We sell garden machines and want a robotic lawn mower for private gardens of up to 500 m².
It will work unattended inside a pegged boundary wire and charge on the dock that we already make.

1. Volume: 20,000 a year.
2. It mows in ordered passes, not at random, and covers 500 m² at least once every two days.
3. It runs 2.5 hours on a charge, on 18 V.
4. The dock gives 21 V at 2 A. Its tongue enters the nose on the centreline, 104 to 116 mm above the lawn, and touches two upright faces 14 mm apart.
5. The cut is at least 160 mm wide. The user sets its height by hand, without tools, from 35 to 50 mm, in steps of 10 mm or finer.
6. It travels at 0.3 m/s or more and climbs 20 degrees.
7. It is no larger than 650 x 450 x 300 mm and no heavier than 11 kg. One person carries it with one hand.
8. It stays outdoors all season, in full sun, and gets hosed down: IP66. It goes home when it rains.
9. It notices obstacles before it touches them, and notices a touch.
10. The blades stop within 2 seconds when the mower is lifted or when someone presses a large stop control on top.
11. The owner can change blades and battery with hand tools.

We mould, machine, print and assemble in house. Regular suppliers cover castings, forgings, sheet metal, extrusions, tube, springs, rubber, foam, fasteners, gears, motors, cells and circuit boards.

---

**What the lawn asks for**

I start with energy, because it limits everything else. An 18 V, 4 Ah pack holds 72 Wh, so 2.5 hours allows a mean draw of 29 W. At 0.38 m/s and 180 mm of cut the mower sweeps 0.38 x 0.18 x 3,600 = 246 m² an hour. If overlap and turns cost half of that, one charge covers about 300 m². The dock refills 4 Ah at 2 A in a little over two hours, so two charges cover 500 m² in about ten hours.

The hardest drive case is the 20 degree slope. At 9.5 kg the weight is 93 N, and the slope pulls back with 93 x sin 20 = 32 N. I allow 13 N for rolling in grass. That is 45 N, or 45 x 0.101 / 2 = 2.3 N m at each wheel of 101 mm radius.

**Which end drives**

Two driven wheels and two free casters steer by speed difference, with no steering gear. The question is which end drives. I estimate two thirds of the weight on the driven axle and a centre of mass 120 mm up. With a 302 mm wheelbase, a nose-first climb at 20 degrees moves the rear share from 67 to about 81 per cent. The slope then needs a grip of 32 / 71 = 0.45. Front drive would lose that same load uphill, so the driven wheels go at the rear. The price is that reversing up the slope needs about 0.7.

Next come the motors. A 36 mm planetary gear motor gives 1.5 N m at 80 rpm: too weak and too fast to drive the wheel directly. Placed on the axle line, two of them, each 102 mm long with its socket, would leave 53 mm between them, and the 100 x 70 x 42 mm pack would have to stand on edge to fit there. So I set them 86 mm ahead of the axle and join them by gears of 18, 40 and 40 teeth. The pack then lies flat and low between the wheels. The ratio of 2.22 gives 36 rpm and, less a tenth for losses, 3 N m rated. The peak is 6 N m.

At that peak the teeth carry 6 / 0.025 = 240 N. With module 1.25, 8 mm of face and a form factor of 0.31, the pinion's teeth see 77 MPa. Acetal yields at about 65, so the gears are steel. The axle runs in a 6001 and a 608 bearing. With the whole weight on one wheel, 24 mm outside the larger bearing, it bends with 2.2 N m, which is 13 MPa in 12 mm stainless steel. Beside the gear it is only 10 mm thick, and there the peak torque twists it with about 31 MPa, before its flat is counted.

**A dry box under a loose shell**

IP66 and touch sensing pull against each other: one wants a closed skin, the other a moving one. A bumper strip across the nose would leave the housing fixed, but it feels only what it covers. I split the body instead. A sealed chassis of PC-ABS holds everything electrical that needs a dry box, and a 3 mm shell of ASA, chosen for the sun, floats over it on four sprung posts. The shell moves 6 mm fore and aft before two rubber buffers meet fences on the lid. Magnets in the buffers' bosses pass over linear Hall sensors inside the lid, so nothing pierces the chassis to sense a blow.

The lid closes on a foam ring squeezed from 3.7 to 2.5 mm by 16 screws. Lip seals close the wheel axles and an O-ring the height spindle. The casters' stems stand in closed domes of the tub.

Two ultrasonic heads look ahead from pockets in the roof. A satellite receiver under the front of the lid is to help guide the passes, and a boundary board in the nose reads the wire. Two pins in a drained pocket detect rain.

**Cutting with little power**

A rigid bar blade stores much energy and needs a strong motor. I use three swinging blades of 0.6 mm steel on an aluminium disc, with their tips at 90 mm radius. Each weighs about 2.3 g and carries 0.6 J at 3,100 rpm, and it folds back when it hits a stone. A 60 W brushless motor drives the disc directly with 0.19 N m. A second disc would widen the cut, but it needs another motor and height adjuster, and one disc already exceeds 160 mm.

For height I slide the whole cutter rather than tilt the chassis. A knob turns two helical ramps through 150 degrees, which lifts the motor's cup by 30 mm in seven settings. A long screw would hold without a detent but take many turns. At the lowest cut 36 mm of the cup's ribs stay in the guide with 0.1 mm of play a side, so the disc rocks by 0.2 / 36, or 0.3 degrees. A rubber bellows seals the cup to the tub. The cup rests on the ramps by weight alone, so at the lower settings a hump in the lawn can push the disc up.

**Knowing that it has left the ground**

Each caster's stem slides. When the nose rises, it drops 8 mm and takes a magnet away from a switch. Both switches open brake the cutter in hardware. The rod is 7.94 mm steel, bent round one side of the ball. Nose-down on the slope the casters carry about 48 per cent of the load, or 42 N. With all of that on one ball, 38 mm from the leg, the rod sees 42 x 38 / 49 = 33 MPa.

The stop button is 96 x 44 mm, and a press of about half its 6 mm travel drops out two Hall switches. The driver then shorts the motor's windings. Disc, blades and rotor have about 0.00042 kg m², so a mean braking torque of 0.19 N m stops them from 325 rad/s in about 0.7 s.

**Making 20,000 a year**

That volume pays for injection moulds, so the body, gear cases, cup and caster balls are mouldings. Glass-filled nylon carries the motors and the wheel bearings. The seats of all ball bearings are bored after moulding, since draft would spoil them. The TPE tyres are moulded over their hubs. Disc and blades are stamped, the gears hobbed and the blade screws headed. Motors, bearings, lip seals, pack and connectors are bought.

**Putting it together, and opening it again**

Charging contacts, casters and complete drive units go onto the tub first, then bellows, guide, ramps and cutter, then the boards. The lid arrives with its own boards and posts. Battery and belly hatch close the chassis, then the finished shell snaps on, and skirt and wheels come last. The cutter's two cables have loops for its 30 mm of travel. One harness serves the shell through a single sealed plug, with enough slack to raise the shell 150 mm. The owner reaches the battery through six screws and each blade through one, and opens a roof hatch to reach the keys and the height knob.

**Against the brief**

- Volume: the processes chosen suit it; whether presses and assembly have the hours for it has to be worked out.
- Ordered passes: not shown. A satellite fix without correction signals can be metres out, and a pass is 180 mm wide. How corrections, wheel counts or the wire keep the mower on its line has to be worked out. 500 m² in two days: about ten hours by estimate; to be tested.
- 2.5 hours at 18 V: holds at a mean of 29 W, if a new pack is run flat. Dense grass at the cutter's full 4.4 A shortens it. To be tested; the draw measured then decides whether the pack must grow.
- Dock: height and spacing met. The slot spans 98.5 to 120 mm above the lawn, and the contact faces are 14 mm apart. They reach down to 110 mm, so they overlap the tongue's top 6 mm. They start about 55 mm behind the nose; the buyer has yet to confirm that the tongue reaches them.
- Cut: met, 180 mm wide, 30 to 60 mm high in 5 mm steps.
- Speed: met, 0.38 m/s. Slope: torque met, 3 N m against 2.3; grip on wet grass to be tested, and reversing uphill is the weak case. The controller must climb nose first, and how it backs away from an obstacle met on the way down is still to be settled.
- Size and mass: met, 566 x 402 x 259 mm and 9.5 kg, with a handle at the tail.
- IP66: to be tested. The cutter motor's shaft relies on its own sealed bearings. Sun: the shell is ASA, but the PC-ABS stop button, the PP skirt and the glass-filled PP wheel hubs also stand in it. PC-ABS fades and embrittles there, so the button must become ASA, like the height knob, and the skirt and hubs need UV-stabilised grades; to be tested. Rain: sensed; the trip home to be tested.
- Obstacles: sensors fitted, range to be tested. At the nose their straight view over the pockets' floors starts about 200 mm above the lawn, so a way to notice lower things before touching them must be found. Touch: missed at the wheels. They stand about 6 mm outside the shell's arch trims, and further out below them, so an obstacle that meets only a wheel doesn't move the shell. At the tail the shell has only 2.5 mm of sideways float. Before release the arch trims must reach out past the wheels, and down ahead of and behind them; the 450 mm limit leaves (450 - 402) / 2 = 24 mm a side for this. How the longer trims clear the wheels over the shell's 6 mm of float, still let a wheel come off sideways, and carry a blow at their feet has to be worked out. Whether a side blow at the tail moves the magnets enough has to be tested.
- Blade stop: about 0.7 s by estimate; to be tested. Missed for a lift by the tail: raising the tail alone leaves the casters loaded, so that case depends on the tilt sensor and the controller. With the handle there it is the usual lift, and hands and feet can get under a raised tail, so before release the tail needs lift switches of its own that brake the cutter in hardware, whether a hand raises the handle or the shell; how they feel the lift and stay sealed has to be worked out.
- Blades and battery with hand tools: met.

The changes named above are not yet in the model: its arch trims still stop short of the wheels, its tail has no lift switches, its stop button is still PC-ABS, its skirt and wheel hubs have no UV-stabilised grade named, and nothing on it notices low obstacles before a touch.

design.py (build123d, millimetres) builds the pieces and their assembly, and ends with product, the parts list, where each made piece names the folder of its shop programs. Its other words: bodies: what moves as one, the first standing still; joins: how the copies of a body hold; joints: a tree, each at 0 in the pose drawn; stops: copies that meet at the end of a range; loops: pins that close a linkage; couples: gears, screws, belts and cables; followers: pushed along until they touch; rolls: how it runs on the floor; springs: their two ends; cables: drawn only; order: each copy with the way it comes from, and how far; show: about six seconds of the product at work; along: threaded on before the wire is fixed; slings: cloth or cord fast to two bodies; yearly: how many are made in a year; spec: the ratings, loads, sizes and flows of such a product; drives: what moves each axis; tools: tool points with their payload. Part 1 of 4:

FILE: design.py
"""Robotic lawn mower: two driven wheels, two casters, a three-blade disc, and a floating shell on a sealed chassis.

The nose points to -y, the rear axle lies at y = 0 and the lawn at z = 0. Left is +x.
"""
import functools
import math

from build123d import *


WALL, TUB_WALL = 3, 3.5
COVE, TUB_COVE, CREASE = WALL / 2, TUB_WALL / 2, 20  # radii of the mouldings' inside corners, and the least bend that counts as a corner
SHUT_OFF = 4  # lean of a window's edge, where the mould's halves shut on each other
BOSS_D, PILOT, STIFF_PILOT, CLEAR = 7, 2.7, 3, 3.9  # for 3.5 mm thread-forming screws
SMALL_BOSS_D, SMALL_PILOT, SMALL_CLEAR = 5.8, 2.3, 3.3  # for 2.9 mm screws
BOSS_DRAFT, LEAD_IN, GRIP = 0.6, 0.5, 0.04  # grip: a side, of a plastic seat on its bearing
SIDES = (1, -1)

# Shell: a roof and a deck that meet at a ridge, one flat shoulder and flank a side, and a twisted nose
RIDGE_X, RIDGE_Y, HEIGHT = 109, -42, 259
ROOF_RISE, DECK_FALL, EDGE_RISE, FLANK_LEAN = 0.21, 0.275, 0.061, 0.276
EDGE_X, BROW_Y = 145, -371
BELT_Z, BAND_Z, SKIRT_TOP, SKIRT_Z = 125, 95, 96, 49
BROW = [(0, -422.5), (40, -414.5), (78, -403), (108, -390), (128, -380), (EDGE_X, BROW_Y)]
BELT = [(0, -422), (45, -418), (90, -406), (130, -389), (150, -372), (159.5, -354), (163.5, -336)]
BAND = [(0, -425), (45, -422), (92, -411), (135, -393), (158, -374), (168, -353), (171.5, -330)]
SKIRT = [(0, -407), (45, -404.5), (90, -398), (125, -387), (150, -370), (161, -350), (165, -328)]
BAND_SPLAY, SKIRT_SPLAY = 0.033, 0.021
TAIL = [(146.2, 40, 2), (EDGE_X, 105, 6), (75, 128.5, 700), (0, 142.3, 70)]
TAIL_LIP, TAIL_Z, TAIL_NOTCH_Z, TAIL_TUCK, TAIL_TAB_Z = 5, 99, 110, 7, 197
KNEE_Y, LEG_SWEEP, LEG_RAKE, ARCH_LIP = -98, 0.667, 0.639, 3
POCKET = [(89, -85), (72, -225), (119, -225), (107.5, -85)]
POCKET_Z, SONAR_X, SONAR_Z, SONAR_D, SLEEVE_D, HOLDER_Y, HOLDER_FOOT_Z = 222, 98, 233, 16, 18.6, -83.2, 218
RECESS = [(0, -12.5, 60), (62, -6, 100), (83, 1, 8), (104, 112, 5)]
RECESS_Z, RECESS_FALL = 234, 0.134
BAY_DEPTH, BAY_LEVEL = 11.2, 217
BAY = [(62.5, -244.2, 3), (63.8, 5, 3)]
HATCH = [(61.3, -242.5, 2), (64, -6, 2), (0, -12.5, 60)]
HINGE_Y, HINGE_DROP, HINGE_D, HATCH_OPENS = -236, 5.5, 4.4, 85
BRACKET_X, BRACKET_Z, BRACKET_SPAN, BRACKET_FACE = 78, 204.5, 27, 62.4
HATCH_EAR, EAR_X = [(8, -4), (-2.6, -28)], (56.7, 61.2)  # rear edge of the ears that stop the open hatch, from the hinge
CATCH_Y, CATCH_Z, MAGNET_D, MAGNET_H, MAGNET_SEAT = -34, 239.5, 8, 3, 8.1
BUTTON_Y, BUTTON_W, BUTTON_L, BUTTON_PROUD, BUTTON_TRAVEL, BUTTON_WELL_Z = 54, 96, 44, 9, 6, 208
STEM_X, STEM_D, STEM_Z, STEM_GUIDE_Z, STEM_PILOT, SPRING_SEAT_Z, STOP_MAGNET_Y, STOP_MAGNET_Z = 30, 8.8, 202, 224.5, 3.6, 231, 43, 204
PLUNGER_Y, PLUNGER_D, PLUNGER_Z = 60, 11.6, 172  # the button's long, greased guide, which keeps it from cocking
STOP_SWITCH, STOP_SWITCH_X, STOP_POCKET = (3, 11, 25), 8.9, 12
SIDE_STOP_X, SIDE_STOP_Y, SIDE_STOP_Z, SIDE_FLOAT = 69, 42, 183, 2.5  # they keep the tail panel off the tyres
SPLITTER, SPLITTER_AT, SPLITTER_EYE = (18, 26, 10), (-57.5, 6, 205), -14
RAIN_X, RAIN_Y, RAIN_Z, RAIN_POCKET = 4.5, 4, 229, (20, 10, 2)
RAIN_DRAIN = 2.5  # a slot at each end of the rain pocket's floor
SLOT_W, SLOT_Z = (74, 67), (98.5, 120)
COMB_SLOTS, COMB_PITCH, COMB_Z = 10, 19.3, 72
BAND_LEDGE, TOWER_X, TOWER_Y, TOWER_Z = 17, 24, -407, 168
GATE_Y, GATE_W, GATE_RELIEF = -185, 7, 0.6  # the shell's gate, under its left rim, and the pocket for its vestige in the band
SKIRT_SCREWS = [(s * x, y) for x, y in ((43, -411), (153, -300), (155, -200)) for s in SIDES]
TRIM_SCREW_X, TRIM_SCREW_YS = 131, (-70, 0, 70)
TAIL_SCREWS = [(s * x, y) for x, y in ((45, 121), (110, 103)) for s in SIDES]
HOLDER_SCREW = (78, -66)

# Chassis
TUB_X, TUB_FRONT, TUB_REAR, NOTCH_X, NOTCH_Y = 124.5, -374, 92, 68, 70
TUB = [(TUB_X, TUB_FRONT, 36), (TUB_X, TUB_REAR, 10), (NOTCH_X, TUB_REAR, 6), (NOTCH_X, NOTCH_Y, 6)]
BELLY_Z, MID_Z, NOSE_Z, MID_Y, NOSE_Y = 64, 79, 99, -147, -245
EAR_Z, RIM_Z, LID_Z = 141, 151, 153.5
LID_TOP = LID_Z + WALL
EAR_OUT, RIM_SEAL_T = 10.3, 3.7
LID_EARS = [(s * TUB_X, y, 90 - 90 * s) for y in (-325, -250, -170, -90, -10, 66) for s in SIDES] + [(s * 55, TUB_FRONT, -90) for s in SIDES] + [(s * 35, NOTCH_Y, 90) for s in SIDES]
LID_SCREWS = [(x + EAR_OUT * round(math.cos(math.radians(a))), y + EAR_OUT * round(math.sin(math.radians(a)))) for x, y, a in LID_EARS]
KNOB_DECK, REAR_DECK, PANEL_DECK, SENSOR_DECK = 199, 190, 222, 169
DOCK_X, DOCK_Y, DOCK_Z, CONTACT_X, CONTACT_Y, CONTACT_SCREW_X, CONTACT_T = 26, -349, 122, 7, -362, 15, 0.6
BATTERY_Y, BATTERY_Z, BATTERY, BATTERY_BAY, BATTERY_ROOF = 8, 70, (100, 70, 42), (152, 76), 115.5
BELLY_HATCH, REBATE_Z = (172, 92), 70.7
GASKET_T, GASKET_GAP = 3, 2  # closed-cell EPDM, as is the rim seal; each is squeezed by a third
BELLY_SCREWS = [(s * x, BATTERY_Y + y) for x, y in ((41.5, -50), (89, 0), (41.5, 50)) for s in SIDES]
HANDLE = [(92, 62, 8), (71.5, 125, 18), (-71.5, 125, 18), (-92, 62, 8), (-75.5, 57, 8), (-59, 107, 6), (59, 107, 6), (75.5, 57, 8)]
HANDLE_Z, HANDLE_SEAT, HANDLE_SEAM = (64.5, 80.5), 68, 77.5
HANDLE_SCREWS = [(s * x, y) for x, y in ((81, 68.5), (77, 81)) for s in SIDES]
POSTS = [(s * 100, y, z) for y, z in ((-268, LID_TOP), (16, REAR_DECK)) for s in SIDES]
POST_SPAN, POST_COLLAR_D, POST_SEAT, POST_SPRING_L, POST_BALL_Z, POST_BALL_D, SOCKET_D, SOCKET_PLATE_Z = 17, 18, 5.5, 20, 38, 10, 16, 34
SOCKET_MOUTH = 7.2
FLOAT, POST_BEND_Z = 6, POST_SEAT + POST_SPRING_L / 2
POST_LEAN = math.degrees(math.asin(FLOAT / (POST_BALL_Z - POST_BEND_Z)))
CASTER_X, CASTER_Y = 95, -320
BUMP_X, BUMP_MAGNET_Z, BUMP_BOSS_D, BUFFER_D, BUFFER_H = 60, SENSOR_DECK + 4.5, MAGNET_D + 3.6, 22, 7
BUMP_MAGNETS = [(s * BUMP_X, CASTER_Y) for s in SIDES]

# Boards: middle, underside, size, and screws from the middle
BOARD_T, BOARD_R = 1.6, 2
MAIN_AT, MAIN_SIZE, MAIN_HOLES = (0, 25, 127), (190, 76), [*((x, -32) for x in (-74, -32, 42, 74)), *((x, 16) for x in (-68, 2, 68))]
LOOP_AT, LOOP_SIZE, LOOP_HOLES = (0, -272, 114), (200, 26), [(-70, 0), (0, 7), (70, 0)]
PANEL_AT, PANEL_SIZE, PANEL_HOLES = (0, -76, 208), (92, 80), [(s * 41, y) for y in (-34, 34) for s in SIDES]
AERIAL_AT, AERIAL_SIZE, AERIAL_HOLES = (0, -300, 141), (60, 50), [(s * 25, 0) for s in SIDES]
HALL_X, HALL_SIZE, HALL_HOLES, HALL_DROP, HALL_SPREAD = 73, (62, 26), [(-3, s * 8.5) for s in SIDES], 9, 4.5
HALL_AT = [(s * HALL_X, CASTER_Y, SENSOR_DECK - WALL - HALL_DROP) for s in SIDES]
HALL_SCREWS = [(s * (HALL_X + x), CASTER_Y + y) for s in SIDES for x, y in HALL_HOLES]
LCD_Y, LCD, WINDOW, KEY_Y, KEYS, KEY_PITCH, KEY_D, AERIAL, AERIAL_Y = -94, (60, 34, 7), (64, 38), -60, 5, 15, 9, (25, 25, 6), -10
KEY_MAT, KEY_WEB, KEY_SKIRT, KEY_SKIRT_D = (KEYS * KEY_PITCH + 4, 20), 1.6, 0.85, 13.4
BATTERY_PLUG, BATTERY_PLUG_AT = (16, 15.5, 5.2), (BATTERY[0] / 2 + 2, 14, 12)  # XT30 (2+2), from the middle of the pack's underside
BATTERY_LEAD, GROMMET_D, VENT, SHELL_SOCKET, SHELL_SOCKET_D = (64, -20), 12, (-60, -10), (48, 46, LID_TOP), 16  # M16 x 1.5 shank

# Drive wheels and their gear cases. A drive unit has its axle on z, pointing outward, and its gasket face at z = 0
WHEEL_R, TREAD_R, RIM_R, WHEEL_X, WHEEL_W, LUGS = 101, 95.5, 91.5, 151, 43, 16
COVER_ARMS, COVER_PEG, COVER_PEG_Z = 5, (47, -17), 34
WHEEL_FACE = [(0, 42), (14, 42), (61, 47), (RIM_R, 41.5)]
UNIT_X, CASE_FRONT, CASE_REAR, CASE_HALF, CASE_H, CASE_SEAT = 128.5, -128, 38, 33, 20, 11
CASE_SCREWS = [(-120, 0), *((x, s * 25) for x in (-120, -92, 30) for s in SIDES)]
CASE_LUGS = (-92, 2)
SCREW_SEAL, MOTOR_SEAL = 0.78, 1.55  # depth of the seats of 1 and 2 mm O-rings
MODULE, PINION_TEETH, IDLER_TEETH, GEAR_TEETH, BACKLASH, GEAR_Z, GEAR_W = 1.25, 18, 40, 40, 0.1, 6, 8
IDLER_AT = -MODULE * (GEAR_TEETH + IDLER_TEETH) / 2
MOTOR_AT = IDLER_AT - MODULE * (IDLER_TEETH + PINION_TEETH) / 2
PLATE_SCREWS = [(x, s * y) for x, y in ((-109, 12), (IDLER_AT / 2, 22.5)) for s in SIDES]
DOWELS, DOWEL_D, DOWEL_L = [(20, s * 24) for s in SIDES], 4, 10  # they line up the axle's two bearing seats
MOTOR_D, MOTOR_L, MOTOR_PCD, MOTOR_SHAFT_L, SHAFT_D, SHAFT_FLAT = 36, 98, 28, 14.5, 8, 7
AXLE_START, TAIL_BEARING, GEAR_SEAT, AXLE_COLLAR, AXLE_BEARING, SEAL_Z, HEX_Z, AXLE_END = -4.5, -4, 3, 14.2, 16, 26, 37.5, 57.5
AXLE_D, GEAR_BORE, GEAR_FLAT, HEX_AF, AXLE_TAP = 12, 10, 9, 10, 13
TAIL_SEAT_D, TAIL_FLOOR = 22.02, TAIL_BEARING - 1  # the 608 bearing floats on a wave washer

# Cutter, at its highest setting
CUTTER_Y, BLADE_Z, CUT_TRAVEL, KNOB_TURN, SETTINGS = -168, 60, 30, 150, 7
DISC_R, DISC_T, DISC_Z, DISC_TOP, DISC_PCD, PIVOT_R, BLADES = 76, 2, 61, 66, 23, 65, 3
DISH_R = 17.4
DISC_FACE = [(0, 3), (DISH_R, 3), (DISH_R + 2, 5), (27, 5), (52, 0), (DISC_R, 0)]
BLADE_L, BLADE_W, BLADE_T, BLADE_HEEL, BLADE_SPARE, BLADE_HOLE, BLADE_BEVEL, SHOULDER_D = 35, 18, 0.6, 10.5, 14, 7.3, 20, 7
STANDOFF_D = 7.1  # self-clinching standoff M4 x 6
HUB_D, HUB_FLANGE, HUB_NECK, HUB_TOP, HUB_SEAT, HUB_RECESS, HUB_WASHER_T = 36, 75, 18, 84, 71, 13, 1.6
GUARD_R, GUARD_Z, GUARD_TOP, GUARD_SCREW_R, GUARD_TEETH, GUARD_OPEN = 107, 52, 74.5, 26, 15, -39
CUP_R, CUP_Z, CUP_FLOOR, CUP_TOP, LUG_R, LUG_REACH = 32.6, 76, 89, 161, 4, 44
CUTTER_MOTOR, CUTTER_PCD, CUTTER_COLLAR_D = (52, 50), 34, 12
TRACK_R, TRACK_PLAY, TRACK_ANGLES, TONGUE_TOP, GUIDE_TOP = 33.85, 0.1, (55, 125, 235, 305), 178.5, CUP_TOP + 2  # the cup's ribs and the guide's lands
WELL_R, WELL_Z, GUIDE_Z, GUIDE_SCREW_R, CAM_R, CAM_POST_Z = 46, 110.5, 112, 56, 41, 180
SPINDLE_D, SPINDLE_TOP, KNOB_R, KNOB_TOP, DETENT_R, BALL_D = 20, 203, 32, 214.5, 30.75, 5
BALL_Z, DETENT_FLOOR, DETENT_FLANK, SPINDLE_GLAND = KNOB_DECK - 1.4, 188, 35, 24.2

# Casters
CASTER_R, CASTER_HALF, TRAIL = 42, 28, 18
CASTER_DROP = 8  # a lifted mower's casters fall away from their sensors
ROD_D, ROD_THREAD_D = 7.94, 8  # 5/16 inch bar, threaded M8: once plated, it falls freely in the 8 mm bushes and slides into the 608 bearings
ROD_BEND, ROD_OUT, ROD_ARM_Z, ROD_TOP, ROD_END, ROD_THREAD, CROSS_PIN_D = 10, 38, 87.5, 147, 24.5, 13, 2.5
BUSH_Z, MOUNT_TOP, MOUNT_R, MOUNT_TWIST, BALL_BEARING = 107, 125, 30, 16, 7
STEM_PIN_Z, AXLE_PIN_AT = BUSH_Z - 2 - 1.6 - CROSS_PIN_D / 2, BALL_BEARING + 7 + 1.6 + CROSS_PIN_D / 2

# Springs: outside diameter, wire, fitted length, free length, active coils
BUTTON_SPRING = (17, 1, SPRING_SEAT_Z - BUTTON_WELL_Z, 28, 5)
DETENT_SPRING = (4.6, 0.5, BALL_Z - BALL_D / 2 - DETENT_FLOOR + 0.5, 11, 5)
POST_SPRING = (13.6, 1.8, POST_SPRING_L, 20.5, 4)


def tan(degrees):
    return math.tan(math.radians(degrees))


def polar(r, degrees):
    return r * math.cos(math.radians(degrees)), r * math.sin(math.radians(degrees))


def ring_of(r, count, start=0):
    return [polar(r, start + 360 * k / count) for k in range(count)]


def around(at, offsets):
    return [(at[0] + x, at[1] + y) for x, y in offsets]


def roof_z(y):
    return HEIGHT + ROOF_RISE * (y - RIDGE_Y)


def deck_z(y):
    return HEIGHT - DECK_FALL * (y - RIDGE_Y)


def edge_z(y):
    """Height of the crease between shoulder and flank."""
    return roof_z(BROW_Y) + EDGE_RISE * (y - BROW_Y)


def flank_x(y, z):
    return EDGE_X + FLANK_LEAN * (edge_z(y) - z)


def recess_z(y):
    return RECESS_Z - RECESS_FALL * y


SHOULDER_RISE = (HEIGHT - edge_z(RIDGE_Y)) / (EDGE_X - RIDGE_X)
HINGE_Z = roof_z(HINGE_Y) - HINGE_DROP
FLANK_SCREWS = [(s * (flank_x(y, BELT_Z) - 9.5), y) for y in (-322, -245, -168) for s in SIDES]
NOSE_SCREWS = [(s * TOWER_X, TOWER_Y) for s in SIDES]
SOCKET_SCREWS = [(x, y + s * POST_SPAN, z + SOCKET_PLATE_Z + WALL) for x, y, z in POSTS for s in SIDES]
BRACKET_SCREWS = [(s * BRACKET_X, HINGE_Y + y) for s in SIDES for y in (0, BRACKET_SPAN)]
TRIM_SCREWS = [(s * TRIM_SCREW_X, y, edge_z(y) - ARCH_LIP - WALL - 0.6) for s in SIDES for y in TRIM_SCREW_YS]
MOUNT_SCREWS = [(s * (CASTER_X + x), CASTER_Y + y) for s in SIDES for x, y in ring_of(MOUNT_R, 3, 60 + MOUNT_TWIST)]
GUIDE_SCREWS = around((0, CUTTER_Y), ring_of(GUIDE_SCREW_R, 4, 45))
SPLITTER_SCREW = (SPLITTER_AT[0] + SPLITTER_EYE, SPLITTER_AT[1], SPLITTER_AT[2] + SPLITTER[2])


def ceiling_z(x, y):
    """The underside of the shell, which is lower under the ultrasonic pockets."""
    pocket = POCKET_Z if POCKET[1][0] < abs(x) < POCKET[2][0] and POCKET[1][1] < y < POCKET[0][1] else HEIGHT
    return min(pocket - WALL, roof_z(y) - WALL, deck_z(y) - WALL, edge_z(y) + (EDGE_X - abs(x)) * SHOULDER_RISE - 1.7 * WALL, edge_z(y) + (EDGE_X - abs(x) - WALL) / FLANK_LEAN)


# ---- Features that many pieces share

def peg(x, y, z0, z1, d0, d1=None):
    """A cylinder or cone that is d0 across at height z0 and d1 at z1."""
    (low, below), (high, above) = sorted([(z0, d0), (z1, d0 if d1 is None else d1)])
    foot = Plane(origin=(x, y, low))
    return Solid.make_cylinder(below / 2, high - low, foot) if below == above else Solid.make_cone(below / 2, above / 2, high - low, foot)


def boss(x, y, root, tip, d=BOSS_D):
    """A drafted boss, or a cored hole, that is d across at its tip."""
    return peg(x, y, root, tip, d + 2 * abs(tip - root) * tan(BOSS_DRAFT), d)


def pilot(x, y, mouth, floor, d=PILOT):
    """A cored hole for a thread-forming screw."""
    return peg(x, y, mouth, floor, d, d - 2 * abs(floor - mouth) * tan(BOSS_DRAFT))


def block(x0, x1, y0, y1, z0, z1):
    return Solid.make_box(abs(x1 - x0), abs(y1 - y0), abs(z1 - z0), Plane(origin=(min(x0, x1), min(y0, y1), min(z0, z1))))


def beyond(point, normal, inset=0.0):
    """All that lies on the normal's side of a plane, which is first moved back by inset."""
    way = Vector(normal).normalized()
    return Plane(origin=Vector(point) - way * inset, z_dir=way).location * block(-900, 900, -900, 900, 0, 900)


def both_sides(corners):
    """A whole outline from the corners of its left half, front to rear."""
    return [*corners, *((-c[0], *c[1:]) for c in reversed(corners) if c[0])]


def rect(w, l, r=0, x=0, y=0):
    return [(x + i * w / 2, y + k * l / 2, r) for i, k in ((1, -1), (1, 1), (-1, 1), (-1, -1))]


def outline(corners, z, inset=0.0):
    """A closed outline through corners (x, y, radius), counter-clockwise, moved inward by inset."""
    points, bends = [Vector(c[0], c[1], z) for c in corners], []
    for k, corner in enumerate(corners):
        u, v = (points[k] - points[k - 1]).normalized(), (points[(k + 1) % len(points)] - points[k]).normalized()
        at = points[k] + Vector(-u.Y - v.Y, u.X + v.X) * (inset / (1 + u.dot(v)))
        if len(corner) < 3 or not corner[2]:
            bends.append([at])
            continue
        r, half = max(corner[2] - math.copysign(1, u.cross(v).Z) * inset, 0.4), math.acos(u.dot(v)) / 2
        bends.append([at - u * r * math.tan(half), at + (v - u).normalized() * (r / math.cos(half) - r), at + v * r * math.tan(half)])
    edges = []
    for before, bend in zip(bends[-1:] + bends, bends):
        edges += [Edge.make_line(before[-1], bend[0])] + ([Edge.make_three_point_arc(*bend)] if len(bend) > 1 else [])
    return Wire(edges)


def drafted(corners, z0, z1, draft=1.0, inset=0.0):
    """An outline at z0, drawn to z1 and narrowing on the way by draft."""
    if not draft:
        return Solid.extrude(Face(outline(corners, z0, inset)), (0, 0, z1 - z0))
    return Solid.make_loft([outline(corners, z0, inset), outline(corners, z1, inset + abs(z1 - z0) * tan(draft))], ruled=True)


def rib(a, b, root, tip, t=1.8):
    """A drafted rib from a to b, t thick at its tip."""
    way = Vector(*b) - Vector(*a)
    grown = 2 * abs(tip - root) * tan(BOSS_DRAFT)
    return Pos((Vector(*a) + Vector(*b)) / 2) * Rot(0, 0, math.degrees(math.atan2(way.Y, way.X))) * drafted(rect(way.length + grown, t + grown), root, tip, BOSS_DRAFT)


def turned(profile):
    """A solid of revolution about z from points (radius, z)."""
    return Solid.revolve(Face(Wire.make_polygon([(r, 0, z) for r, z in profile])), 360, Axis.Z)


def along_y(profile, y0, y1):
    """A prism from points (x, z)."""
    return Solid.extrude(Face(Wire.make_polygon([(x, y0, z) for x, z in profile])), (0, y1 - y0, 0))


def pin_x(x0, x1, y, z, d):
    return Solid.make_cylinder(d / 2, abs(x1 - x0), Plane(origin=(min(x0, x1), y, z), z_dir=(1, 0, 0)))


def creases(shape, hollow=False, where=lambda at: True):
    """The sharp edges of a shape, or with hollow its sharp inside corners, whose middles lie where asked."""
    solid, normals, found = shape.solid(), {}, []
    for face in solid.faces():
        for edge in face.edges().filter_by(lambda edge: edge.length > 0.01 and where(edge @ 0.5)):
            normals.setdefault(edge, []).append(face.normal_at(edge @ 0.5))
    for edge, ways in normals.items():
        if ways[0].get_angle(ways[-1]) > CREASE and solid.is_inside(edge @ 0.5 + (ways[0] - ways[-1]) * 0.05) == hollow:
            found.append(edge)
    return found


def crowned(solid, radius, end=-1):
    """A solid with the rim of its top face rounded, or with end 0 that of its bottom face."""
    return solid.fillet(radius, solid.faces().sort_by(Axis.Z)[end].edges())


FACING_REAR = Plane(origin=(0, 0, 0), x_dir=(-1, 0, 0), z_dir=(0, 1, 0)).location  # lays z along +y and y along +z


# ---- The skin

def nose_wire(points, height, side_x, rear_y, inset=0.0, smooth=True):
    """A plan outline: a curve round each half of the nose, and straight sides back to rear_y."""
    moved = [(0, points[0][1] + inset)]
    for k in range(1, len(points)):
        way = (Vector(*points[min(k + 1, len(points) - 1)]) - Vector(*points[k - 1])).normalized()
        moved.append((points[k][0] - way.Y * inset, points[k][1] + way.X * inset))
    moved[-1] = (side_x(moved[-1][1]), moved[-1][1])
    halves = []
    for s in SIDES:
        spots = [Vector(s * x, y, height(y)) for x, y in moved]
        rear = Vector(s * side_x(rear_y), rear_y, height(rear_y))
        ways = [Vector(s, 0, 0), (rear - spots[-1]).normalized()] if smooth else None
        halves.append((Edge.make_spline(spots, ways), Edge.make_line(spots[-1], rear), rear))
    (left, left_side, a), (right, right_side, b) = halves
    return Wire([left, left_side, Edge.make_line(a, b), right_side, right])


def belt_wire(z, rear_y, inset=0.0):
    return nose_wire(BELT, lambda y: z, lambda y: flank_x(y, BELT_Z) - inset, rear_y, inset)


def splayed_wire(points, splay, z, rear_y, inset=0.0):
    return nose_wire(points, lambda y: z, lambda y: points[-1][0] + splay * (y - points[-1][1]) - inset, rear_y, inset)


@functools.cache
def arch(inset=0.0):
    """The room under the wheel arches and the deck."""
    with BuildPart() as room:
        add(block(-300, 300, -400, 260, 20, 300))
        add(beyond((0, 0, edge_z(0) - ARCH_LIP), (0, -EDGE_RISE, 1), inset), mode=Mode.SUBTRACT)
        add(beyond((0, 0, deck_z(0) - TAIL_LIP), (0, DECK_FALL, 1), inset), mode=Mode.SUBTRACT)
        for s in SIDES:
            add(beyond((s * EDGE_X, KNEE_Y, edge_z(KNEE_Y)), (s * LEG_SWEEP, -1, LEG_RAKE), inset), mode=Mode.SUBTRACT)
    return room.part


@functools.cache
def tray(inset=0.0):
    """All that lies below the floors of the hatch bay and the rear recess."""
    with BuildPart() as below:
        add(block(-150, 150, -300, 200, 150, 300))
        add(beyond((0, 0, roof_z(0) - BAY_DEPTH), (0, -ROOF_RISE, 1), inset), mode=Mode.SUBTRACT)
        add(beyond((0, 0, RECESS_Z), (0, RECESS_FALL, 1), inset), mode=Mode.SUBTRACT)
    return below.part


def roof_and_deck(inset):
    return [beyond((0, RIDGE_Y, HEIGHT), (0, -ROOF_RISE, 1), inset), beyond((0, RIDGE_Y, HEIGHT), (0, DECK_FALL, 1), inset)]


@functools.cache
def shell_form(t):
    """The shell as one solid, t inside its skin."""
    lean, foot = t * math.hypot(1, FLANK_LEAN), BELT_Z - (0.5 if t else 0)
    with BuildPart() as sunk:  # hatch bay and rear recess
        add(drafted(both_sides(BAY), 195, 265, -1, (BAY_LEVEL - 195) * tan(1) - t))
        add(drafted(both_sides(RECESS), 210, 265, -3, (RECESS_Z - 210) * tan(3) - t))
        add(tray(t), mode=Mode.SUBTRACT)
    with BuildPart() as form:
        add(Solid.make_loft([belt_wire(foot, 160, lean), nose_wire(BROW, roof_z, lambda y: flank_x(y, roof_z(y)) - lean, 160, lean, smooth=False)], ruled=True))
        for cutter in roof_and_deck(t)[not t:]:
            add(cutter, mode=Mode.SUBTRACT)
        for s in SIDES:
            add(beyond((s * EDGE_X, 0, edge_z(0)), (s * SHOULDER_RISE, -EDGE_RISE, 1), t), mode=Mode.SUBTRACT)
        add(drafted(both_sides([(215, -440), (215, 80), (EDGE_X, TAIL[1][1]), *TAIL[2:]]), 100, 300, 0, t), mode=Mode.INTERSECT)
        add(sunk.part, mode=Mode.SUBTRACT)
        for s in SIDES:  # ultrasonic pockets, open at the back for the sensor holders
            corners = [(s * x, y - (t * 1.1 if y == POCKET[0][1] else 0)) for x, y in POCKET][::s]
            add(drafted(corners, POCKET_Z - t, 256, -3, -t), mode=Mode.SUBTRACT)
        well = drafted(rect(BUTTON_W + 2, BUTTON_L + 2, 8, 0, BUTTON_Y), BUTTON_WELL_Z - t, 240, -1, -t)
        add(well if t else crowned(well, 1, end=0), mode=Mode.SUBTRACT)  # a larger radius would catch the button's skirt
        add(drafted(rect(*RAIN_POCKET, 0, RAIN_Y), RAIN_Z - t, 240, -2, -t), mode=Mode.SUBTRACT)
    return form.part


def hinge_room():
    """The bay has no floor at the hinge, so the hatch's ears pass and rain drains."""
    rear = HINGE_Y + BRACKET_SPAN + 5.5
    return block(-70, 70, BAY[0][1] - 0.3, rear + 5, 190, 230) - roof_and_deck(WALL + 0.02)[0] - beyond((0, rear, HINGE_Z), (0, 1, tan(SHUT_OFF)))


@functools.cache
def shell_arch():
    """The arch, less the room that the stop button's well takes."""
    return arch() - block(-BUTTON_W / 2 - 8, BUTTON_W / 2 + 8, BUTTON_Y - BUTTON_L / 2 - 8, BUTTON_Y + BUTTON_L / 2 + 8, STEM_Z - 5, 230)


def rain_drains():
    """The rain pocket empties past the pins' bosses, so the pins dry when the rain ends."""
    (w, l, _), foot = RAIN_POCKET, RAIN_Z - 9
    with BuildPart() as drains:
        add(drafted(rect(*RAIN_POCKET, 0, RAIN_Y), RAIN_Z, foot, -BOSS_DRAFT))
        add(drafted(rect(w - 2 * RAIN_DRAIN, 2 * l, 0, 0, RAIN_Y), RAIN_Z, foot, BOSS_DRAFT), mode=Mode.SUBTRACT)
    return drains.part


def make_shell():
    screwed = [(x, y, BELT_Z, PILOT, BOSS_D) for x, y in FLANK_SCREWS] + [(x, y, TOWER_Z, PILOT, BOSS_D) for x, y in NOSE_SCREWS]
    screwed += [(x, y, TAIL_TAB_Z, PILOT, BOSS_D) for x, y in TAIL_SCREWS]
    small = [SPLITTER_SCREW] + SOCKET_SCREWS + TRIM_SCREWS + [(x, y, BRACKET_Z) for x, y in BRACKET_SCREWS] + [(s * HOLDER_SCREW[0], HOLDER_SCREW[1], HOLDER_FOOT_Z) for s in SIDES]
    screwed += [(x, y, z, SMALL_PILOT, SMALL_BOSS_D) for x, y, z in small]
    floor = BUTTON_WELL_Z - WALL
    with BuildPart() as room:
        add(shell_form(WALL))
        fillet(creases(room.part, where=lambda at: at.Z > BELT_Z and at.Y < TAIL[1][1] - 10 and abs(at.X) < (EDGE_X - 15 if at.Y > 0 else 96)), COVE)  # along the brow, the deck's edges and all that is sunk into the roof
        add([boss(x, y, 262, z, d) for x, y, z, _, d in screwed], mode=Mode.SUBTRACT)
        add([rib((x + math.copysign(2.2, x), y), (x + math.copysign(12, x), y), 170, BELT_Z + 1) for x, y in FLANK_SCREWS], mode=Mode.SUBTRACT)
        add([boss(x, y, 210, BUMP_MAGNET_Z, BUMP_BOSS_D) for x, y in BUMP_MAGNETS], mode=Mode.SUBTRACT)
        add([boss(s * STEM_X, BUTTON_Y, BUTTON_WELL_Z, STEM_Z, STEM_D + 5) for s in SIDES], mode=Mode.SUBTRACT)
        add([boss(s * RAIN_X, RAIN_Y, RAIN_Z, RAIN_Z - 8, 6.5) for s in SIDES], mode=Mode.SUBTRACT)
        add(boss(0, CATCH_Y, CATCH_Z, CATCH_Z - MAGNET_H - 2.5, MAGNET_D + 4), mode=Mode.SUBTRACT)
        add([rib((-135, y), (135, y), 215, roof_z(y) - WALL - 8) for y in (-360, CASTER_Y, -262)], mode=Mode.SUBTRACT)
        add([beyond((s * 139.3, -366.6, 175), (s * 0.72, -0.7, 0.02)) & block(s * 125, s * 150, -380, -355, 170, 200) for s in SIDES], mode=Mode.SUBTRACT)  # fills the brow's overhung corners
        add([rib((x, -360), (x, -290), 215, BUMP_MAGNET_Z + BUFFER_H) for x, _ in BUMP_MAGNETS], mode=Mode.SUBTRACT)
        add([rib((x, -360), (x, -262), 215, roof_z(-360) - WALL - 7) for x in (-30, 30)], mode=Mode.SUBTRACT)
    with BuildPart() as shell:
        add(shell_form(0))
        add(room.part, mode=Mode.SUBTRACT)
        add(shell_arch(), mode=Mode.SUBTRACT)
        add([boss(x, y, deck_z(y) - TAIL_LIP + 1.2, TAIL_TAB_Z) for x, y in TAIL_SCREWS])
        add(boss(0, CATCH_Y, CATCH_Z - 2, CATCH_Z, MAGNET_D + 4))
        add([boss(s * STEM_X, BUTTON_Y, BUTTON_WELL_Z - 1, STEM_GUIDE_Z, STEM_D + 4.8) for s in SIDES])  # guides, inside the button's springs
        add([boss(0, PLUNGER_Y, BUTTON_WELL_Z - 1, z, PLUNGER_D + wall) for z, wall in ((STEM_GUIDE_Z, 5), (PLUNGER_Z, 4.4))])
        for s in SIDES:  # pockets of the stop switches, and side stops
            add(drafted(rect(STOP_SWITCH[0] + 2.4, STOP_SWITCH[1] + 3.6, 1, s * STOP_SWITCH_X, STOP_MAGNET_Y), floor + 0.5, floor - STOP_POCKET, BOSS_DRAFT))
            add(drafted(rect(*STOP_SWITCH[:2], 0, s * STOP_SWITCH_X, STOP_MAGNET_Y), floor, floor - STOP_POCKET, -BOSS_DRAFT, 0.03), mode=Mode.SUBTRACT)
            add(boss(s * SIDE_STOP_X, SIDE_STOP_Y, recess_z(SIDE_STOP_Y) - WALL / 2, SIDE_STOP_Z, BUMP_BOSS_D))
            add(boss(s * SIDE_STOP_X, SIDE_STOP_Y, SIDE_STOP_Z, recess_z(SIDE_STOP_Y) - WALL, 7.4), mode=Mode.SUBTRACT)
        add([pilot(x, y, z, min(ceiling_z(x + math.copysign(d / 2, x), y) + 0.4, z + 9.5 * d), d) for x, y, z, d, _ in screwed if (x, y, z) != SPLITTER_SCREW], mode=Mode.SUBTRACT)
        add(pilot(*SPLITTER_SCREW, recess_z(SPLITTER_SCREW[1]) - WALL, SMALL_PILOT), mode=Mode.SUBTRACT)
        add(drafted(rect(108, 178, 10, 0, -133), 195, 250, 0), mode=Mode.SUBTRACT)  # opening over knob and panel
        add(hinge_room(), mode=Mode.SUBTRACT)
        add(rain_drains(), mode=Mode.SUBTRACT)
        for x, y in BUMP_MAGNETS:
            add([peg(x, y, BUMP_MAGNET_Z, BUMP_MAGNET_Z + MAGNET_H, MAGNET_SEAT), boss(x, y, BUMP_MAGNET_Z, ceiling_z(x, y) - 1, 6.4)], mode=Mode.SUBTRACT)
        add(peg(0, CATCH_Y, CATCH_Z - MAGNET_H, CATCH_Z + 1, MAGNET_SEAT), mode=Mode.SUBTRACT)
        for s in SIDES:
            add([boss(s * STEM_X, BUTTON_Y, STEM_GUIDE_Z, STEM_Z, STEM_D + 0.6), peg(s * RAIN_X, RAIN_Y, RAIN_Z - 9, RAIN_Z + 1, 2.9)], mode=Mode.SUBTRACT)
        add([peg(0, STOP_MAGNET_Y, floor, BUTTON_WELL_Z + 1, MAGNET_D + 4.2), boss(0, PLUNGER_Y, STEM_GUIDE_Z, PLUNGER_Z, PLUNGER_D + 0.35)], mode=Mode.SUBTRACT)
    return shell.part


def grip_recess(t):
    """The finger notch under the hatch's rear edge, or with t the wall round it."""
    plan, draft = (rect(25, 19, 1.5, 0, -8), -BOSS_DRAFT) if t else (rect(27.8, 21.8, 2.4, 0, -8), SHUT_OFF)
    return drafted(plan, 225, 248.5 + t, draft, -t)


@functools.cache
def hatch_form(t):
    """The hatch as one solid, t inside its skin; it is open below and at the front."""
    corners = [(x, y - (10 * bool(t) if y == HATCH[0][1] else 0), r + (t if x else 0)) for x, y, r in HATCH]
    with BuildPart() as form:
        add(drafted(both_sides(corners), 195, 265, 1, (195 - BAY_LEVEL) * tan(1) + t))
        for cutter in roof_and_deck(t):
            add(cutter, mode=Mode.SUBTRACT)
        add(grip_recess(t), mode=Mode.SUBTRACT)
    return form.part


def hatch_ear(side):
    front, (inner, outer) = HATCH[0][1] + 0.1, EAR_X
    levels = [(HINGE_Y + y, HINGE_Z + z, (HATCH_EAR[0][1] - z) * tan(BOSS_DRAFT)) for y, z in HATCH_EAR]
    return Solid.make_loft([outline(rect(outer - inner - 2 * lean, y - front - lean, 0, side * (inner + outer) / 2, (y + front + lean) / 2), z) for y, z, lean in levels], ruled=True)


def hinge_holes(reach=70):
    return [pin_x(s * 56, s * reach, HINGE_Y, HINGE_Z, HINGE_D + 0.3) for s in SIDES]


def make_hatch():
    with BuildPart() as room:
        add(hatch_form(WALL))
        add([drafted(rect(20, 70, 0, s * (EAR_X[0] + 10), HINGE_Y + 20), HINGE_Z - 4, 230, -1) for s in SIDES], mode=Mode.SUBTRACT)  # the skirts are thicker at the hinge
        fillet(creases(room.part, where=lambda at: at.Z > ceiling_z(0, at.Y) - 0.5 and at.Y > HATCH[0][1] and abs(at.Y - RIDGE_Y) > 1), COVE)
        add(boss(0, CATCH_Y, 260, CATCH_Z + 0.2, MAGNET_D + 3.6), mode=Mode.SUBTRACT)
        add([rib((-65, y), (65, y), 260, roof_z(y) - WALL - 4, 1.5) for y in (-215, -135, -75)], mode=Mode.SUBTRACT)
    with BuildPart() as hatch:
        add(hatch_form(0))
        add(room.part, mode=Mode.SUBTRACT)
        add(tray(), mode=Mode.SUBTRACT)
        add(beyond((0, HATCH[0][1], 0), (0, -1, 0)), mode=Mode.SUBTRACT)
        add([hatch_ear(s) for s in SIDES])
        add(hinge_holes(), mode=Mode.SUBTRACT)
        add([peg(0, CATCH_Y, CATCH_Z, CATCH_Z + 0.2 + MAGNET_H, MAGNET_SEAT), boss(0, CATCH_Y, CATCH_Z, deck_z(CATCH_Y) - WALL - 1, 6.6)], mode=Mode.SUBTRACT)
    return hatch.part


def hatch_stop():
    """Where the open hatch's ear lies: a point of its rear edge, and the way that this faces."""
    root, tip = (Vector(0, y, z).rotate(Axis.X, HATCH_OPENS) for y, z in HATCH_EAR)
    return tip, Vector(1, 0, 0).cross(tip - root).normalized()


def make_left_hinge_bracket():
    """The hinge pin lies on the x axis and points inward; the hatch's ear swings up against the pad behind it."""
    seat, middle, (tip, facing) = BRACKET_Z - HINGE_Z, BRACKET_SPAN / 2, hatch_stop()
    pad = [(y, tip.Z - (y - tip.Y) * facing.Y / facing.Z) for y in (BRACKET_SPAN - 2, BRACKET_SPAN + 3.8)]
    pad += [(y, -1.2) for y, _ in reversed(pad)]
    with BuildPart() as bracket:
        add(drafted(rect(2 * (BRACKET_X + 5 - BRACKET_FACE), BRACKET_SPAN + 9, 3, BRACKET_FACE, middle), seat - WALL, seat, 1.5))
        add(drafted(rect(8.4, BRACKET_SPAN + 8.4, 0.8, BRACKET_FACE, middle), seat, -1, BOSS_DRAFT))
        add(drafted(rect(8, 7.6, 0.5, BRACKET_FACE, 0), -1, 0, 1))
        add(beyond((BRACKET_FACE, 0, 0), (-1, 0, 0)), mode=Mode.SUBTRACT)
        add(pin_x(EAR_X[0] - 0.7, BRACKET_FACE + 3.2, 0, 0, HINGE_D))
        add(Plane.YZ.location * drafted(pad, BRACKET_FACE, EAR_X[0], BOSS_DRAFT))
        add([peg(BRACKET_X, y, seat - WALL, seat, SMALL_CLEAR) for y in (0, BRACKET_SPAN)], mode=Mode.SUBTRACT)
    return bracket.part


def make_right_hinge_bracket():
    with BuildPart() as bracket:
        add(make_left_hinge_bracket())
        mirror(about=Plane.YZ, mode=Mode.REPLACE)
    return bracket.part


@functools.cache
def band_form(t):
    drop = 0.3 * bool(t)
    with BuildPart() as form:
        add(Solid.make_loft([splayed_wire(BAND, BAND_SPLAY, BAND_Z - drop, -100 + t, t), belt_wire(BELT_Z, -100 + t, t)], ruled=True))
        if t:
            add(beyond((0, 0, BELT_Z - t), (0, 0, 1)), mode=Mode.SUBTRACT)
        add([boss(x, y, BELT_Z - 4, TOWER_Z - t, 12 - 1.4 * t) for x, y in NOSE_SCREWS])
    return form.part


def charging_slot(front=-430):
    """The mouth for the dock's tongue."""
    (low, high), (z0, z1) = SLOT_W, SLOT_Z
    corners = [(low / 2, z0, 2.5), (high / 2, z1, 2.5), (-high / 2, z1, 2.5), (-low / 2, z0, 2.5)]
    return FACING_REAR * drafted(corners, front, -414.5, 1, (front + 422) * tan(1))


def make_band():
    with BuildPart() as room:
        add(band_form(WALL))
        fillet(creases(room.part, where=lambda at: abs(at.Z - BELT_Z + WALL) < 0.1 and at.Y < KNEE_Y), COVE)
        add([boss(x, y, BELT_Z, SKIRT_TOP + 2.5) for x, y in SKIRT_SCREWS], mode=Mode.SUBTRACT)
    with BuildPart() as opening:
        add(Solid.extrude(Face(belt_wire(BELT_Z - 5, -95, BAND_LEDGE)), (0, 0, 6)))
        add([peg(x, y, 110, 130, 17) for x, y in NOSE_SCREWS], mode=Mode.SUBTRACT)
    with BuildPart() as band:
        add(band_form(0))
        add(room.part, mode=Mode.SUBTRACT)
        add(opening.part, mode=Mode.SUBTRACT)
        add(arch(), mode=Mode.SUBTRACT)
        add(charging_slot(), mode=Mode.SUBTRACT)
        add(drafted(rect(4 * WALL, GATE_W + 2, 1, flank_x(GATE_Y, BELT_Z), GATE_Y), BELT_Z - GATE_RELIEF, BELT_Z + 1, -2), mode=Mode.SUBTRACT)
        add([pilot(x, y, SKIRT_TOP + 2.5, BELT_Z - WALL) for x, y in SKIRT_SCREWS], mode=Mode.SUBTRACT)
        add([peg(x, y, BELT_Z - 4, TOWER_Z + 1, CLEAR) for x, y in FLANK_SCREWS + NOSE_SCREWS], mode=Mode.SUBTRACT)
    return band.part


def make_skirt():
    wire = functools.partial(splayed_wire, SKIRT, SKIRT_SPLAY)
    with BuildPart() as skirt:
        add(Solid.make_loft([wire(SKIRT_Z, -110, 2.6), wire(SKIRT_Z + 7, -110, 0.6), wire(SKIRT_TOP, -110)], ruled=True))
        add(Solid.make_loft([wire(SKIRT_Z - 1, -100, 3.5), wire(SKIRT_TOP + 1, -100, 4.1)], ruled=True), mode=Mode.SUBTRACT)
        add(Solid.extrude(Face(splayed_wire(BAND, BAND_SPLAY, SKIRT_TOP, -110, 4.4)), (0, 0, 2.5)))
        add(Solid.extrude(Face(wire(SKIRT_TOP - 1, -100, 17)), (0, 0, 5)), mode=Mode.SUBTRACT)
        add(Pos(0, -2.5) * arch(), mode=Mode.SUBTRACT)
        with BuildSketch(Plane.XZ.offset(385)):
            with GridLocations(COMB_PITCH, 0, COMB_SLOTS, 1):
                add(Face(outline([(7.4, 45), (7.1, 56, 4), (4.9, 61, 4), (4.6, COMB_Z, 3.5), (-4.6, COMB_Z, 3.5), (-4.9, 61, 4), (-7.1, 56, 4), (-7.4, 45)], 0)))
        extrude(amount=30, mode=Mode.SUBTRACT)
        add([peg(x, y, SKIRT_TOP, SKIRT_TOP + 3, CLEAR) for x, y in SKIRT_SCREWS], mode=Mode.SUBTRACT)
    return skirt.part


TRIM_SPAN = [(125, 225), (125, 197), (143, 195), (170, BAND_Z + 1), (188, BAND_Z + 1), (195, 101), (163, 204), (162.5, 225)]


def make_left_arch_trim():
    with BuildPart() as trim:
        add(arch())
        add(arch(WALL), mode=Mode.SUBTRACT)
        add(along_y(TRIM_SPAN, -170, 120), mode=Mode.INTERSECT)
        add(drafted([(120, -200), (210, -200), (210, -70), (163, -70), (160, 93, 4), (146, 104), (146, 99), (120, 99)], 80, 230, 0), mode=Mode.INTERSECT)
        leg = trim.faces().filter_by(Plane(origin=(0, 0, 0), z_dir=(LEG_SWEEP, -1, LEG_RAKE))).sort_by(Axis.Y)[0]
        chamfer(leg.edges().sort_by(SortBy.LENGTH)[-2:].sort_by(Axis.X)[0], 1)  # blunts the leg's inner edge
        for x, y, z in TRIM_SCREWS[:len(TRIM_SCREW_YS)]:
            add(boss(x, y, z + 2, z, 8))
            add(peg(x, y, z - 1, z + 6, SMALL_CLEAR), mode=Mode.SUBTRACT)
    return trim.part


def make_right_arch_trim():
    with BuildPart() as trim:
        add(make_left_arch_trim())
        mirror(about=Plane.YZ, mode=Mode.REPLACE)
    return trim.part


@functools.cache
def tail_form(t):
    """The tail as one solid, t inside its skin."""
    start = TAIL[0][1] - 10 * bool(t)
    top = both_sides([(TAIL[0][0], start, TAIL[0][2]), *TAIL[1:]])
    foot = [(x, y - TAIL_TUCK * (y > start), r) for x, y, r in top]
    return Solid.make_loft([outline(foot, TAIL_Z - 2 - t, t), outline(top, 220 + t, t + 0.3)], ruled=True)


def tail_front_cuts():
    under_trims = block(-200, 200, -50, 101, 150, 300) - beyond((0, 0, edge_z(0) - ARCH_LIP - WALL - 0.7), (0, EDGE_RISE, -1))
    return [under_trims, beyond((0, 56, 200), (0, -1, -0.3))]


def tail_deck_cut():
    return beyond((0, 0, deck_z(0) - TAIL_LIP - 0.3), (0, DECK_FALL, 1))

def make_tail_panel():
    with BuildPart() as room:
        add(tail_form(WALL))
        for x, y in TAIL_SCREWS:  # slotted tabs under the shell's bosses
            tab = [outline(rect(w, h, 0, -x, TAIL_TAB_Z - 1.2), at) for w, h, at in ((13, 2.2, y - 6), (14.5, 2.9, y + 22))]
            add(FACING_REAR * Solid.make_loft(tab, ruled=True), mode=Mode.SUBTRACT)
    with BuildPart() as fields:  # four sunk fields for the warning signs
        add([block(s * a, s * b, 90, 150, 116, 143) for a, b in ((3, 62), (67, 126)) for s in SIDES])
        add(tail_form(0.5), mode=Mode.SUBTRACT)
    with BuildPart() as tail:
        add(tail_form(0))
        add(room.part, mode=Mode.SUBTRACT)
        add(fields.part, mode=Mode.SUBTRACT)
        for cutter in [*tail_front_cuts(), tail_deck_cut()]:
            add(cutter, mode=Mode.SUBTRACT)
        add(FACING_REAR * drafted(both_sides([(160, 80), (160, TAIL_Z), (131, TAIL_Z, 6), (121, TAIL_NOTCH_Z, 10)]), 30, 160, 0), mode=Mode.SUBTRACT)
        add([drafted([(x + 2.3, y - 9), (x + 1.9, y + 2, 1.8), (x - 1.9, y + 2, 1.8), (x - 2.3, y - 9)], TAIL_TAB_Z - 4, TAIL_TAB_Z + 1, 0) for x, y in TAIL_SCREWS], mode=Mode.SUBTRACT)
    return tail.part


def button_top(inset):
    return beyond((0, BUTTON_Y, recess_z(BUTTON_Y) + BUTTON_PROUD), (0, RECESS_FALL, 1), inset)


BUTTON_FOOT = BUTTON_WELL_Z + BUTTON_TRAVEL


def button_form(t):
    """The stop button as one solid, t inside its skin."""
    w, l, cut = BUTTON_W / 2, BUTTON_L / 2, 7
    octagon = [(x, BUTTON_Y + y) for x, y in both_sides([(w - cut, -l), (w, cut - l), (w, l - cut), (w - cut, l)])]

    def level(inset, drop):
        return Wire.make_polygon([(v.X, v.Y, recess_z(v.Y) + BUTTON_PROUD - drop) for v in (e @ 0 for e in outline(octagon, 0, inset).order_edges())])

    return Solid.make_loft([level(t - 0.2, 34), level(t + 0.4, 4.5 + 0.5 * t), level(0.5 * t + 5.5, t)], ruled=True)


def make_stop_button():
    with BuildPart() as button:
        add(button_form(0))
        add(button_form(2.2), mode=Mode.SUBTRACT)
        add(beyond((0, 0, BUTTON_FOOT), (0, 0, -1)), mode=Mode.SUBTRACT)
        fillet(creases(button.part, True), COVE)
        for s in SIDES:  # guide stems, with ribs that seat the springs
            add(boss(s * STEM_X, BUTTON_Y, 245, STEM_Z, STEM_D))
            add([rib((s * STEM_X - 9.5, BUTTON_Y), (s * STEM_X + 9.5, BUTTON_Y), 245, SPRING_SEAT_Z, 1.3), rib((s * STEM_X, BUTTON_Y - 9.5), (s * STEM_X, BUTTON_Y + 9.5), 245, SPRING_SEAT_Z, 1.3)])
        add([boss(0, STOP_MAGNET_Y, 245, STOP_MAGNET_Z, MAGNET_D + 3.2), boss(0, PLUNGER_Y, 245, PLUNGER_Z, PLUNGER_D)])
        add(button_top(0), mode=Mode.SUBTRACT)
        add([pilot(s * STEM_X, BUTTON_Y, STEM_Z, 233.2, STEM_PILOT) for s in SIDES], mode=Mode.SUBTRACT)
        add([peg(0, STOP_MAGNET_Y, STOP_MAGNET_Z, STOP_MAGNET_Z + MAGNET_H, MAGNET_SEAT), boss(0, STOP_MAGNET_Y, STOP_MAGNET_Z, 234, 6.4), boss(0, PLUNGER_Y, PLUNGER_Z, 232.4, 7)], mode=Mode.SUBTRACT)
    return button.part


def make_left_sensor_holder():
    """The dark back wall of a pocket. The sensor's axis is y, and the front face lies at y = 0."""
    x, y, foot = HOLDER_SCREW[0] - SONAR_X, HOLDER_SCREW[1] - HOLDER_Y, HOLDER_FOOT_Z - SONAR_Z
    with BuildPart() as holder:
        add(FACING_REAR * drafted([(-12.5, foot - 2.6, 1), (26, foot - 2.6, 1), (26, foot + 4, 1), (13, 14, 1), (-12.5, 14, 1)], 0, 2.5, 1))
        add(FACING_REAR * boss(0, 0, 2.5, 11, SLEEVE_D + 4))
        add(FACING_REAR * Solid.make_loft([outline(rect(w, h, 0, -x, foot - 1.125), at) for w, h, at in ((11, 2.6, 2.5), (10.4, 2.1, y + 5))], ruled=True))
        add(FACING_REAR * boss(0, 0, 11, 0, SLEEVE_D - 0.1), mode=Mode.SUBTRACT)
        add(drafted([(x + 1.6, y - 1.7, 1.5), (x + 1.9, y + 8), (x - 1.9, y + 8), (x - 1.6, y - 1.7, 1.5)], foot - 3, foot + 1, 0), mode=Mode.SUBTRACT)
    return holder.part


def make_right_sensor_holder():
    with BuildPart() as holder:
        add(make_left_sensor_holder())
        mirror(about=Plane.YZ, mode=Mode.REPLACE)
    return holder.part


def make_sensor_sleeve():
    with BuildPart() as sleeve:
        add(turned([(SONAR_D / 2 - 0.1, -1.5), (SLEEVE_D / 2 + 0.1, -1.5), (SLEEVE_D / 2 + 0.1, 11), (SLEEVE_D / 2 + 1.8, 11), (SLEEVE_D / 2 + 1.8, 12.5), (SONAR_D / 2 - 0.1, 12.5)]))
    return sleeve.part


RAIN_PIN_L = 15
RAIN_PIN = [(0, -RAIN_PIN_L), (1.2, -RAIN_PIN_L), (1.5, 0.3 - RAIN_PIN_L), (1.5, 0), (2.5, 0), (2.5, 1.2), (1.7, 2), (0, 2)]


def make_rain_pin():
    with BuildPart() as pin:
        add(turned(RAIN_PIN))
    return pin.part


def lozenge(across):
    return [(across / 2, 0, across / 2.2), (2.5, POST_SPAN + 5.5, 2.5), (-2.5, POST_SPAN + 5.5, 2.5), (-across / 2, 0, across / 2.2), (-2.5, -POST_SPAN - 5.5, 2.5), (2.5, -POST_SPAN - 5.5, 2.5)]


POST_SPIGOT_R = POST_SPRING[0] / 2 - POST_SPRING[1] - 0.05


def make_post_foot():
    collar, top = POST_COLLAR_D / 2, 2 * POST_SEAT
    with BuildPart() as foot:
        add(drafted(lozenge(28), 0, WALL, 1.5))
        add(turned([(0, WALL), (collar, WALL), (collar, POST_SEAT), (POST_SPIGOT_R, POST_SEAT), (POST_SPIGOT_R, top - 1), (POST_SPIGOT_R - 0.6, top), (0, top)]))
        add(turned([(0, 0), (6.5, 0), (6.4, 2.8), (2.7, 2.8), (2.5, top - 2.5), (0, top - 2.5)]), mode=Mode.SUBTRACT)
        add([peg(0, s * POST_SPAN, 0, WALL, SMALL_CLEAR) for s in SIDES], mode=Mode.SUBTRACT)
    return foot.part


def post_stem_core(foot):
    seat = POST_SEAT + POST_SPRING_L
    return turned([(0, foot), (2.7, foot), (2.6, seat - POST_SEAT), (2.4, seat), (1.4, seat + 2), (1.2, POST_BALL_Z + 2), (0, POST_BALL_Z + 2)])


def make_post_stem():
    collar, seat = POST_COLLAR_D / 2, POST_SEAT + POST_SPRING_L
    foot = seat - POST_SEAT
    with BuildPart() as stem:
        add(turned([(0, foot), (POST_SPIGOT_R - 0.6, foot), (POST_SPIGOT_R, foot + 1), (POST_SPIGOT_R, seat), (collar, seat), (collar, seat + 2.2), (4.2, seat + 2.6), (3.3, seat + 3.6), (3, POST_BALL_Z - 3), (0, POST_BALL_Z - 3)]))
        with Locations((0, 0, POST_BALL_Z)):
            Sphere(POST_BALL_D / 2)
        add(post_stem_core(foot - 1), mode=Mode.SUBTRACT)
    return stem.part


def post_boot_line(shift):
    cuff, low, high = POST_COLLAR_D / 2 + 0.1, POST_SEAT + 0.5, POST_SEAT + POST_SPRING_L - 0.5
    folds = [(cuff + 2.6 * (k % 2), low + (high - low) * k / 6) for k in range(7)]
    return [(r + shift, z) for r, z in ((cuff, WALL), *folds, (cuff, high + 2.7))]


def make_post_boot():
    with BuildPart() as boot:
        add(turned([*post_boot_line(0.8), *reversed(post_boot_line(-0.6))]))
    return boot.part


def make_post_socket():
    """It snaps over the ball, whose middle is its origin, and its groove sits in the socket plate."""
    groove, r = SOCKET_PLATE_Z - POST_BALL_Z, SOCKET_D / 2
    with BuildPart() as socket:
        add(turned([(7, groove - 2.5), (r + 2.5, groove - 2.5), (r + 2.5, groove), (r, groove), (r, groove + WALL), (r + 2, groove + WALL), (r + 1.6, 1), (6.8, 5), (3.6, 7.4), (1.5, 7.4), (1.5, 0), (SOCKET_MOUTH / 2, -3.2), (SOCKET_MOUTH / 2, -3.9)]))
        Sphere(POST_BALL_D / 2 + 0.05, mode=Mode.SUBTRACT)
    return socket.part


def make_socket_plate():
    with BuildPart() as plate:
        add(drafted(lozenge(29), WALL, 0, 1.5))
        add([peg(0, 0, 0, WALL, SOCKET_D), *(peg(0, s * POST_SPAN, 0, WALL, SMALL_CLEAR) for s in SIDES)], mode=Mode.SUBTRACT)
    return plate.part


def make_bump_buffer():
    """A soft ring round a magnet's boss, which takes the blow at the end of the shell's float."""
    with BuildPart() as buffer:
        add(turned([(BUMP_BOSS_D / 2 - 0.2, 0), (BUFFER_D / 2, 0), (BUFFER_D / 2, BUFFER_H - 3), (BUFFER_D / 2 - 2, BUFFER_H), (BUMP_BOSS_D / 2 - 0.2, BUFFER_H)]))
    return buffer.part


GROMMET_WAYS = [(-1.9, -1.3, 2.8), (1.9, -1.3, 2.8), (0, 2.4, 2)]


def make_cable_grommet():
    """It seals the battery's three leads into the roof of the bay, whose top lies at z = 0."""
    r = GROMMET_D / 2
    with BuildPart() as grommet:
        add(turned([(0, 2), (r + 2.2, 2), (r + 3, 0), (r + 0.35, 0), (r + 0.35, -TUB_WALL), (r + 1, -TUB_WALL), (r - 0.3, -TUB_WALL - 2), (0, -TUB_WALL - 2)]))
        add([peg(x, y, -TUB_WALL - 2, 2, d - 0.3) for x, y, d in GROMMET_WAYS], mode=Mode.SUBTRACT)
    return grommet.part


# ---- Chassis

def belly_hatch_plan(z0, z1, grow, draft):
    return [drafted(rect(*BELLY_HATCH, 8, 0, BATTERY_Y), z0, z1, draft, -grow), *(peg(x, y, z0, z1, 11.6 + 2 * grow, 11.6 + 2 * grow - 2 * abs(z1 - z0) * tan(draft)) for x, y in BELLY_SCREWS)]


def caster_domes(t):
    """The rooms for the casters' stems and their magnets, grown by t."""
    return [crowned(boss(s * CASTER_X, CASTER_Y, NOSE_Z - 2, ROD_TOP + MAGNET_H + 1.5 + t, 28 + 2 * t), TUB_COVE + t) for s in SIDES]


@functools.cache
def tub_form(t):
    """The tub as one solid, t inside its skin."""
    under, bend = BELLY_Z - 4, TUB_COVE + t
    with BuildPart() as form:
        if t:
            add(drafted(both_sides(TUB), BELLY_Z + t, RIM_Z + 9, -1, t))
        else:
            wires = [outline(both_sides(TUB), z, inset) for z, inset in ((BELLY_Z, 0), (EAR_Z, (BELLY_Z - EAR_Z) * tan(1)), (RIM_Z, -1.15))]
            add(Solid.make_loft(wires, ruled=True))
        steps = [drafted([(150, -420), (150, y), (-150, y), (-150, -420)], under, z + t, 3, -t) for y, z in ((MID_Y, MID_Z), (NOSE_Y, NOSE_Z))]
        add(steps, mode=Mode.SUBTRACT)
        add(peg(0, CUTTER_Y, under, MID_Z + t, 2 * (GUARD_R + 5 + t), 2 * (GUARD_R + 4 + t)), mode=Mode.SUBTRACT)
        add(boss(0, CUTTER_Y, under, WELL_Z + (0 if t else 5), 2 * (WELL_R + t)), mode=Mode.SUBTRACT)
        add(crowned(drafted(rect(2 * DOCK_X, 60, 4, 0, DOCK_Y - 30), NOSE_Z - 2, DOCK_Z + t, 1.5, -t), bend), mode=Mode.SUBTRACT)
        add(caster_domes(t), mode=Mode.SUBTRACT)
        add(belly_hatch_plan(under, REBATE_Z + t, 0.6 + t, 1), mode=Mode.SUBTRACT)
        add(crowned(drafted(rect(*BATTERY_BAY, 5, 0, BATTERY_Y), BELLY_Z, BATTERY_ROOF + t, 1, -t), bend), mode=Mode.SUBTRACT)
        for s in SIDES:  # rebates for the handle's legs
            add(drafted([(s * x, y, r) for x, y, r in ((93.5, 61, 8), (80, 102, 1), (56, 102, 1), (56, 76, 1), (73, 56.5, 6))][::s], under, HANDLE_Z[1] + t, 1, -t), mode=Mode.SUBTRACT)
    return form.part


def unit_place(side):
    return Plane(origin=(side * UNIT_X, 0, WHEEL_R), x_dir=(0, 1, 0), z_dir=(side, 0, 0)).location


CASE = rect(CASE_REAR - CASE_FRONT, 2 * CASE_HALF, 8, (CASE_FRONT + CASE_REAR) / 2)


def unit_holes(reach=0):
    """Holes in the tub's flank, for the motor and the inner bearing of a drive unit."""
    return [boss(MOTOR_AT, 0, reach, -9, MOTOR_D + 2), boss(0, 0, reach, -9, 30)]
